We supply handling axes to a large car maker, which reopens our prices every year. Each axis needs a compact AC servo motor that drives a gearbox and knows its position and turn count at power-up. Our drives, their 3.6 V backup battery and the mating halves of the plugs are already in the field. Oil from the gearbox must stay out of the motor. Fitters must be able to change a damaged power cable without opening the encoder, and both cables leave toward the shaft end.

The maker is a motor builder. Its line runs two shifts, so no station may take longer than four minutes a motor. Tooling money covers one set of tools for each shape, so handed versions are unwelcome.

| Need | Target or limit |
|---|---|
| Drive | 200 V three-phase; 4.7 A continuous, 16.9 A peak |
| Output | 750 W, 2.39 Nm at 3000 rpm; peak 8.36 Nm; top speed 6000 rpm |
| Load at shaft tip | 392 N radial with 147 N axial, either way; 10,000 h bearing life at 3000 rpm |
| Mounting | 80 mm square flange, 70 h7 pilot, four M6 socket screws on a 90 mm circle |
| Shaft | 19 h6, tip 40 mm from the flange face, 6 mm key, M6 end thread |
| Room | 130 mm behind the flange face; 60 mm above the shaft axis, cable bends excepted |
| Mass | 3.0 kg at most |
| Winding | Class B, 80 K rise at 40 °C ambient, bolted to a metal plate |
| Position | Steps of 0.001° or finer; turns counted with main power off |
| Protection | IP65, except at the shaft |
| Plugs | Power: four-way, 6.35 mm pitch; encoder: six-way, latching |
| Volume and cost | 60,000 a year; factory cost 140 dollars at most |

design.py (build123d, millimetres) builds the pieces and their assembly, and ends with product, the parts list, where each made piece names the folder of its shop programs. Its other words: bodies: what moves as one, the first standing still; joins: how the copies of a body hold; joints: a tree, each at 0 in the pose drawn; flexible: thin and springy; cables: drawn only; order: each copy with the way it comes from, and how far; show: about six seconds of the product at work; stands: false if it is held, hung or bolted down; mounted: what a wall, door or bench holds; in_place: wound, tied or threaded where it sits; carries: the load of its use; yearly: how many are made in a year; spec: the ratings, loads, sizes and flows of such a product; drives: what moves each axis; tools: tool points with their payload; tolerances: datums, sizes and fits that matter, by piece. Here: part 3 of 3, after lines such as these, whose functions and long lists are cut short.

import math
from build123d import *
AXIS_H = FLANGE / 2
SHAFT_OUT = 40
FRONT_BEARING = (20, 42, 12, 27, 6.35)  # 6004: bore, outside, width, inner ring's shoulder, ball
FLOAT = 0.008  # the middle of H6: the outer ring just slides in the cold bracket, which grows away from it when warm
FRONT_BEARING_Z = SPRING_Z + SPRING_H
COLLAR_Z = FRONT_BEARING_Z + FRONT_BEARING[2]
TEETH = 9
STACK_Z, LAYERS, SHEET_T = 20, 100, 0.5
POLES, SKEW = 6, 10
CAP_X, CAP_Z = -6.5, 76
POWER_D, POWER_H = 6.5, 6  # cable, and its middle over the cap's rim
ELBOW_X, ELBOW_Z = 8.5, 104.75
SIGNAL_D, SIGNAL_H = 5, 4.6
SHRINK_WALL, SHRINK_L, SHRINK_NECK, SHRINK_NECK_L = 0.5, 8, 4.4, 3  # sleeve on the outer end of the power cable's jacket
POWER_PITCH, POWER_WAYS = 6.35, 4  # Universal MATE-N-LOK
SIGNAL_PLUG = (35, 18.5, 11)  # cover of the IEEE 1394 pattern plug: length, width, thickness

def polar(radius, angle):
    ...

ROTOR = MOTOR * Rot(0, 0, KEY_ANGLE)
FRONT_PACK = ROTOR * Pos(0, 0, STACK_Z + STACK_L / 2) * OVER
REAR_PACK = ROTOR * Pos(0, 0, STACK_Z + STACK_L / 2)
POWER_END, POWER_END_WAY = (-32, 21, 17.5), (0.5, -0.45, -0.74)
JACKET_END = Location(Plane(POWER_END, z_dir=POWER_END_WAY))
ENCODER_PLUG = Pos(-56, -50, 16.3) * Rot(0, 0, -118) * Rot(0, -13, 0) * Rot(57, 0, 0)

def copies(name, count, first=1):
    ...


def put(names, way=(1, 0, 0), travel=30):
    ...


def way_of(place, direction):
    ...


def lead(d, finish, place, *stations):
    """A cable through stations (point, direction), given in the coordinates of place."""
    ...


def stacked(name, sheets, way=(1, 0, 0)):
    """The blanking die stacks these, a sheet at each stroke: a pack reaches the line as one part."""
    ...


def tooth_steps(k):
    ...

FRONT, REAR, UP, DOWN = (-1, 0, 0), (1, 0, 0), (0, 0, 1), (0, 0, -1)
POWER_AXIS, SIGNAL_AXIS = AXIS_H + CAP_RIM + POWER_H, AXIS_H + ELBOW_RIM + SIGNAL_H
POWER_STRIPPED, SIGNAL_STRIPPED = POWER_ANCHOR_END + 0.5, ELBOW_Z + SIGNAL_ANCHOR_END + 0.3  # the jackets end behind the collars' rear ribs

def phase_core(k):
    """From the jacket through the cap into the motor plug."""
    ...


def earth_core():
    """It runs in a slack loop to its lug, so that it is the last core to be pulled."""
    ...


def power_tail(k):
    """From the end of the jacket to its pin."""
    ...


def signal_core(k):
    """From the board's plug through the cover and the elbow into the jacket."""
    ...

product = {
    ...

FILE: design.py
    "joins": [
        # The sheets are interlocked, and their bonding varnish cures with the resin. The frame goes over the core at 150 C, with retaining compound, and shrinks onto it.
        *[[f"Stator lamination-{k}", f"Stator lamination-{k + 1}", "glue"] for k in range(1, TEETH * LAYERS) if k % LAYERS],
        *[[f"Stator lamination-{k}", "Frame-1", "glue"] for k in range(38, TEETH * LAYERS, LAYERS // 2)],
        *[[f"Slot liner-{k + 1}", f"Stator lamination-{k // 2 * LAYERS + LAYERS // 2}", "glue"] for k in range(2 * TEETH)],
        *[[f"Tooth insulator-{k + 1}", f"Stator lamination-{k // 2 * LAYERS + (1 if k % 2 else LAYERS)}", "glue"] for k in range(2 * TEETH)],
        *[[f"Coil-{k // 2 + 1}", f"Slot liner-{k + 1}", "glue"] for k in range(2 * TEETH)],
        *[[name, "Connection board-1", "solder"] for name in (*copies("Coil", TEETH), "Motor socket-1")],
        *[["Stator resin-1", name, "glue"] for name in ("Front bracket-1", "Frame-1", "Terminal ring-1", "Connection board-1", *copies("Tooth insulator", 2 * TEETH))],
        *[[name, "Shaft-1", "glue"] for name in copies("Rotor lamination", LAYERS)],
        *[[f"Magnet-{k + 1}", f"Rotor lamination-{LAYERS // 4 + k // POLES * LAYERS // 2}", "glue"] for k in range(2 * POLES)],
        *[[name, "Magnet sleeve-1", "glue"] for name in copies("Magnet", 2 * POLES)],
        *[[f"Balancing putty-{k}", f"Rotor lamination-{k * LAYERS // 2}", "glue"] for k in (1, 2)],
        ["Key-1", "Shaft-1", "press"], ["Front inner ring-1", "Shaft-1", "press"], ["Rear inner ring-1", "Shaft-1", "press"], ["Circlip-1", "Shaft-1", "snap"],
        ["Oil seal-1", "Front bracket-1", "press"], ["Spring pin-1", "Front bracket-1", "press"], ["Spring pin-1", "Frame-1", "press"],
        *[[name, "Frame-1", "press"] for name in copies("Dowel", 2)],
        *[[name, "Terminal ring-1", "glue"] for name in copies("Compression limiter", 4)],
        ["Front bracket-1", "Frame-1", "glue"], ["Terminal ring-1", "Frame-1", "glue"],  # seals both seams of the frame
        ["Hub screw-1", "Shaft-1", "glue"], ["Cap front screw-1", "Frame-1", "glue"],
        *[[name, "Front bracket-1", "glue"] for name in copies("Bracket screw", 4)],
        *[[name, "Bearing plate-1", "glue"] for name in copies("Plate screw", 3)],
        *[[name, "Rear bracket-1", "glue"] for name in copies("Cover screw", 4) + copies("Encoder screw", 3)],
        ["Disc hub-1", "Shaft-1", "glue"], ["Code disc-1", "Disc hub-1", "glue"], ["Count magnet-1", "Disc hub-1", "glue"],
        ["Lamp-1", "Optical carrier-1", "glue"], ["Lamp-1", "Encoder board-1", "solder"],
        ["Detector-1", "Encoder board-1", "solder"], ["Grating-1", "Detector-1", "glue"], ["Board socket-1", "Encoder board-1", "solder"],
        ["Rating plate-1", "Frame-1", "glue"], ["Cover film-1", "Rating plate-1", "glue"], ["Round sticker-1", "Encoder cover-1", "glue"],
    ],
    "joints": [{"name": "shaft", "type": "hinge", "on": "stator", "moves": "rotor", "at": [FRONT_BEARING_Z, 0, AXIS_H], "axis": [-1, 0, 0]}],
    "drives": [{"joint": "shaft", "by": ["Coil-1", "Magnet-1"], "rated": 2.39, "peak": 8.36, "speed": 36000, "brake": False}],
    "tools": [{"on": "Shaft-1", "at": [-SHAFT_OUT, 0, AXIS_H], "payload_kg": 40}],
    # Supply rails, all from the servo drive, which also holds the fuses, the overload trip and the stop circuit, and is left out:
    #   U, V, W: 200 V three-phase, 4.7 A rated, 16.9 A peak: power plug 1 to 3, 0.5 mm2 cores, motor plug, connection board, three coils in series a phase, in star
    #   earth: power plug 4, green core, lug on the frame under the power cap; spring pin, dowels and four screws carry it on to the brackets
    #   5 V, 0.2 A: encoder plug 1 and 2, board plug; feeds lamp, detector and interpolator, and two 3.3 V regulators, for controller and line driver
    #   3.6 V battery, 0.02 mA at rest: encoder plug 3 and 4, a resistor and a diode against charging; feeds only the sleeping controller and two micropower turn sensors
    #   position data, RS-485: encoder plug 5 and 6, board plug, TVS array, line driver
    # The shield, which ends on the plug's shell, and the slack that lets the cover come off are not drawn
    "cables": [
        lead(POWER_D, "black rubber", Pos(), ((CAP_Z + POWER_STRIPPED, CAP_X, POWER_AXIS), FRONT), ((44, CAP_X, POWER_AXIS), FRONT), ((17, -8, 92), (-1, -0.05, 0.4)),
             ((-21, -9, 109), (-1, 0, 0.34)), ((-44, -6, 112.5), (-1, 0.45, -0.08)), ((-63, 10, 98), (-0.25, 0.6, -1)), ((-61, 22, 65), (0.36, 0.15, -1)), ((-45, 26, 36), (0.6, 0.1, -1)),
             (tuple((JACKET_END * Pos(0, 0, -SHRINK_L)).position), POWER_END_WAY), (POWER_END, POWER_END_WAY)),
        lead(SIGNAL_D, "black rubber", Pos(), ((SIGNAL_STRIPPED, ELBOW_X, SIGNAL_AXIS), FRONT), ((42, ELBOW_X, SIGNAL_AXIS), FRONT), ((10, 9, 93), (-1, 0.05, 0.42)),
             ((-15, 11, 99.5), (-1, 0.1, 0)), ((-38.5, 15, 82), (-0.38, 0.1, -1)), ((-42, 17, 50), (0.08, 0, -1)), ((-38, 13, 20), (0.08, -0.4, -1)),
             ((-36.5, -4, 7.5), (-0.05, -1, -0.25)), (tuple((ENCODER_PLUG * Pos(2 - SIGNAL_PLUG[0], 0, 0)).position), way_of(ENCODER_PLUG, (1, 0, 0)))),
        *[phase_core(k) for k in range(3)],
        earth_core(),
        *[power_tail(k) for k in range(4)],
        *[signal_core(k) for k in range(6)],
    ],
    "order": [
        *[stacked(f"tooth pack {k + 1}", copies("Stator lamination", LAYERS, k * LAYERS + 1)) for k in range(TEETH)],
        *[stacked(f"rotor pack {k + 1}", copies("Rotor lamination", LAYERS // 2, k * LAYERS // 2 + 1), way) for k, way in enumerate((FRONT, REAR))],
        *[{"group": f"tooth {k + 1}", "steps": tooth_steps(k)} for k in range(TEETH)],
        {"group": "board with socket", "steps": [put("Connection board-1"), put("Motor socket-1", travel=10)]},
        {"group": "wound stator", "steps": [*[put(f"@tooth {k + 1}", travel=80) for k in range(TEETH)], put("@board with socket", travel=10)]},
        {"group": "bracket", "steps": [put("Rear bracket-1"), put("Bracket O-ring-1", FRONT), put("Bracket O-ring-2")]},
        {"group": "rotor in its bracket", "steps": [
            put("Shaft-1"), put("@rotor pack 1", travel=85), put("@rotor pack 2", travel=85),
            *[put(f"Magnet-{row * POLES + k + 1}", way_of(pack, (*polar(1, k * 360 / POLES + SKEW / 2), 0)), 10) for row, pack in enumerate((FRONT_PACK, REAR_PACK)) for k in range(POLES)],
            put("Magnet sleeve-1", travel=85),
            put("Balancing putty-1", FRONT, 10), put("Balancing putty-2", REAR, 10),  # the rotor is balanced in two planes, with half a key, to G2.5
            put(["Front inner ring-1", "Front outer ring-1"], FRONT, 65), put("Bearing plate-1"),
            put(["Rear inner ring-1", "Rear outer ring-1"]), put("Circlip-1"), put("@bracket"), put(copies("Plate screw", 3))]},
        {"group": "carrier", "steps": [put("Optical carrier-1"), put("Lamp-1", FRONT)]},
        {"group": "read head", "steps": [put("Encoder board-1"), put("Detector-1", FRONT), put("Grating-1", FRONT), put("Board socket-1")]},
        put("Front bracket-1"), put("Spring pin-1"), put("@wound stator", travel=80), put("Frame-1", travel=70), put(copies("Dowel", 2)),
        put("Terminal ring-1"), put(copies("Compression limiter", 4)), {"put": ["Stator resin-1"], "in_place": "poured"},
        put("Wave spring-1", travel=90), put("@rotor in its bracket", travel=140), put(copies("Bracket screw", 4), travel=85),
        put("Oil seal-1", FRONT, 50),  # over a sleeve that covers keyway and shoulder
        put("@carrier"), put("Disc hub-1"), put("Hub screw-1"),
        put("Code disc-1"),  # the shaft is turned, the tracks are centred under a camera to 0.005, and UV light then sets the bond

        put("Count magnet-1"), put("@read head"),
        put(copies("Encoder screw", 3)),  # tightened once the head is shifted to its best signals; the angle to the magnets and the error left are then stored in the encoder
        put("Board plug-1", UP, 20), put("Encoder cover-1"), put(copies("Cover screw", 4)),
        # Both cables come with seal, collar and plugs fitted, which are listed one by one
        put("Elbow seal-1", UP), put("Signal collar-1", UP), put("Encoder elbow-1", UP), put(copies("Elbow screw", 2), UP),
        put("Cap seal-1", UP), put("Power collar-1", UP), put("Motor plug-1", UP), put("Earth lug-1", UP), put("Earth washer-1", UP), put("Earth screw-1", UP),
        put("Power cap-1", UP), put(["Cap front screw-1", *copies("Cap rear screw", 2)], UP),
        put("Shrink sleeve-1", FRONT), put(["Power plug-1", *copies("Power contact", POWER_WAYS)], FRONT),
        put(["Encoder plug-1", "Encoder plug shell-1", "Encoder plug insert-1", *copies("Encoder contact", 6)], (0, -1, 0)),
        put("Key-1", way_of(ROTOR, (1, 0, 0)), 10), put(["Rating plate-1", "Round sticker-1"], (0, -1, 0)), put("Cover film-1", (0, -1, 0)),
    ],
    "show": [{"move": {"shaft": 90}, "seconds": 1}, {"move": {"shaft": -90}, "seconds": 1}, {"move": {"shaft": 1440}, "seconds": 3, "steady": True}, {"move": {"shaft": 1080}, "seconds": 1.5}],
    "stands": False,
    "mounted": ["Front bracket-1"],
    "carries": [{"on": ["Shaft-1"], "newtons": 392}, {"on": ["Shaft-1"], "newtons": 147, "way": [1, 0, 0]}],
    "tolerances": {"Front bracket": {"features": [{"at": [(FRONT_BEARING[1] + FLOAT) / 2, 0, (FRONT_BEARING_Z + COLLAR_Z) / 2], "size": "JS6"}]}},  # the floating seat, 42 H6
    "spec": {"grams": 2700, "volts": 200, "watts": 750, "ip": 65, "mates": [["Front bracket-1", "PCD 90"], ["Shaft-1", "M6"]], "loads": [{"joint": "shaft", "newton_metres": 8.36}]},
}
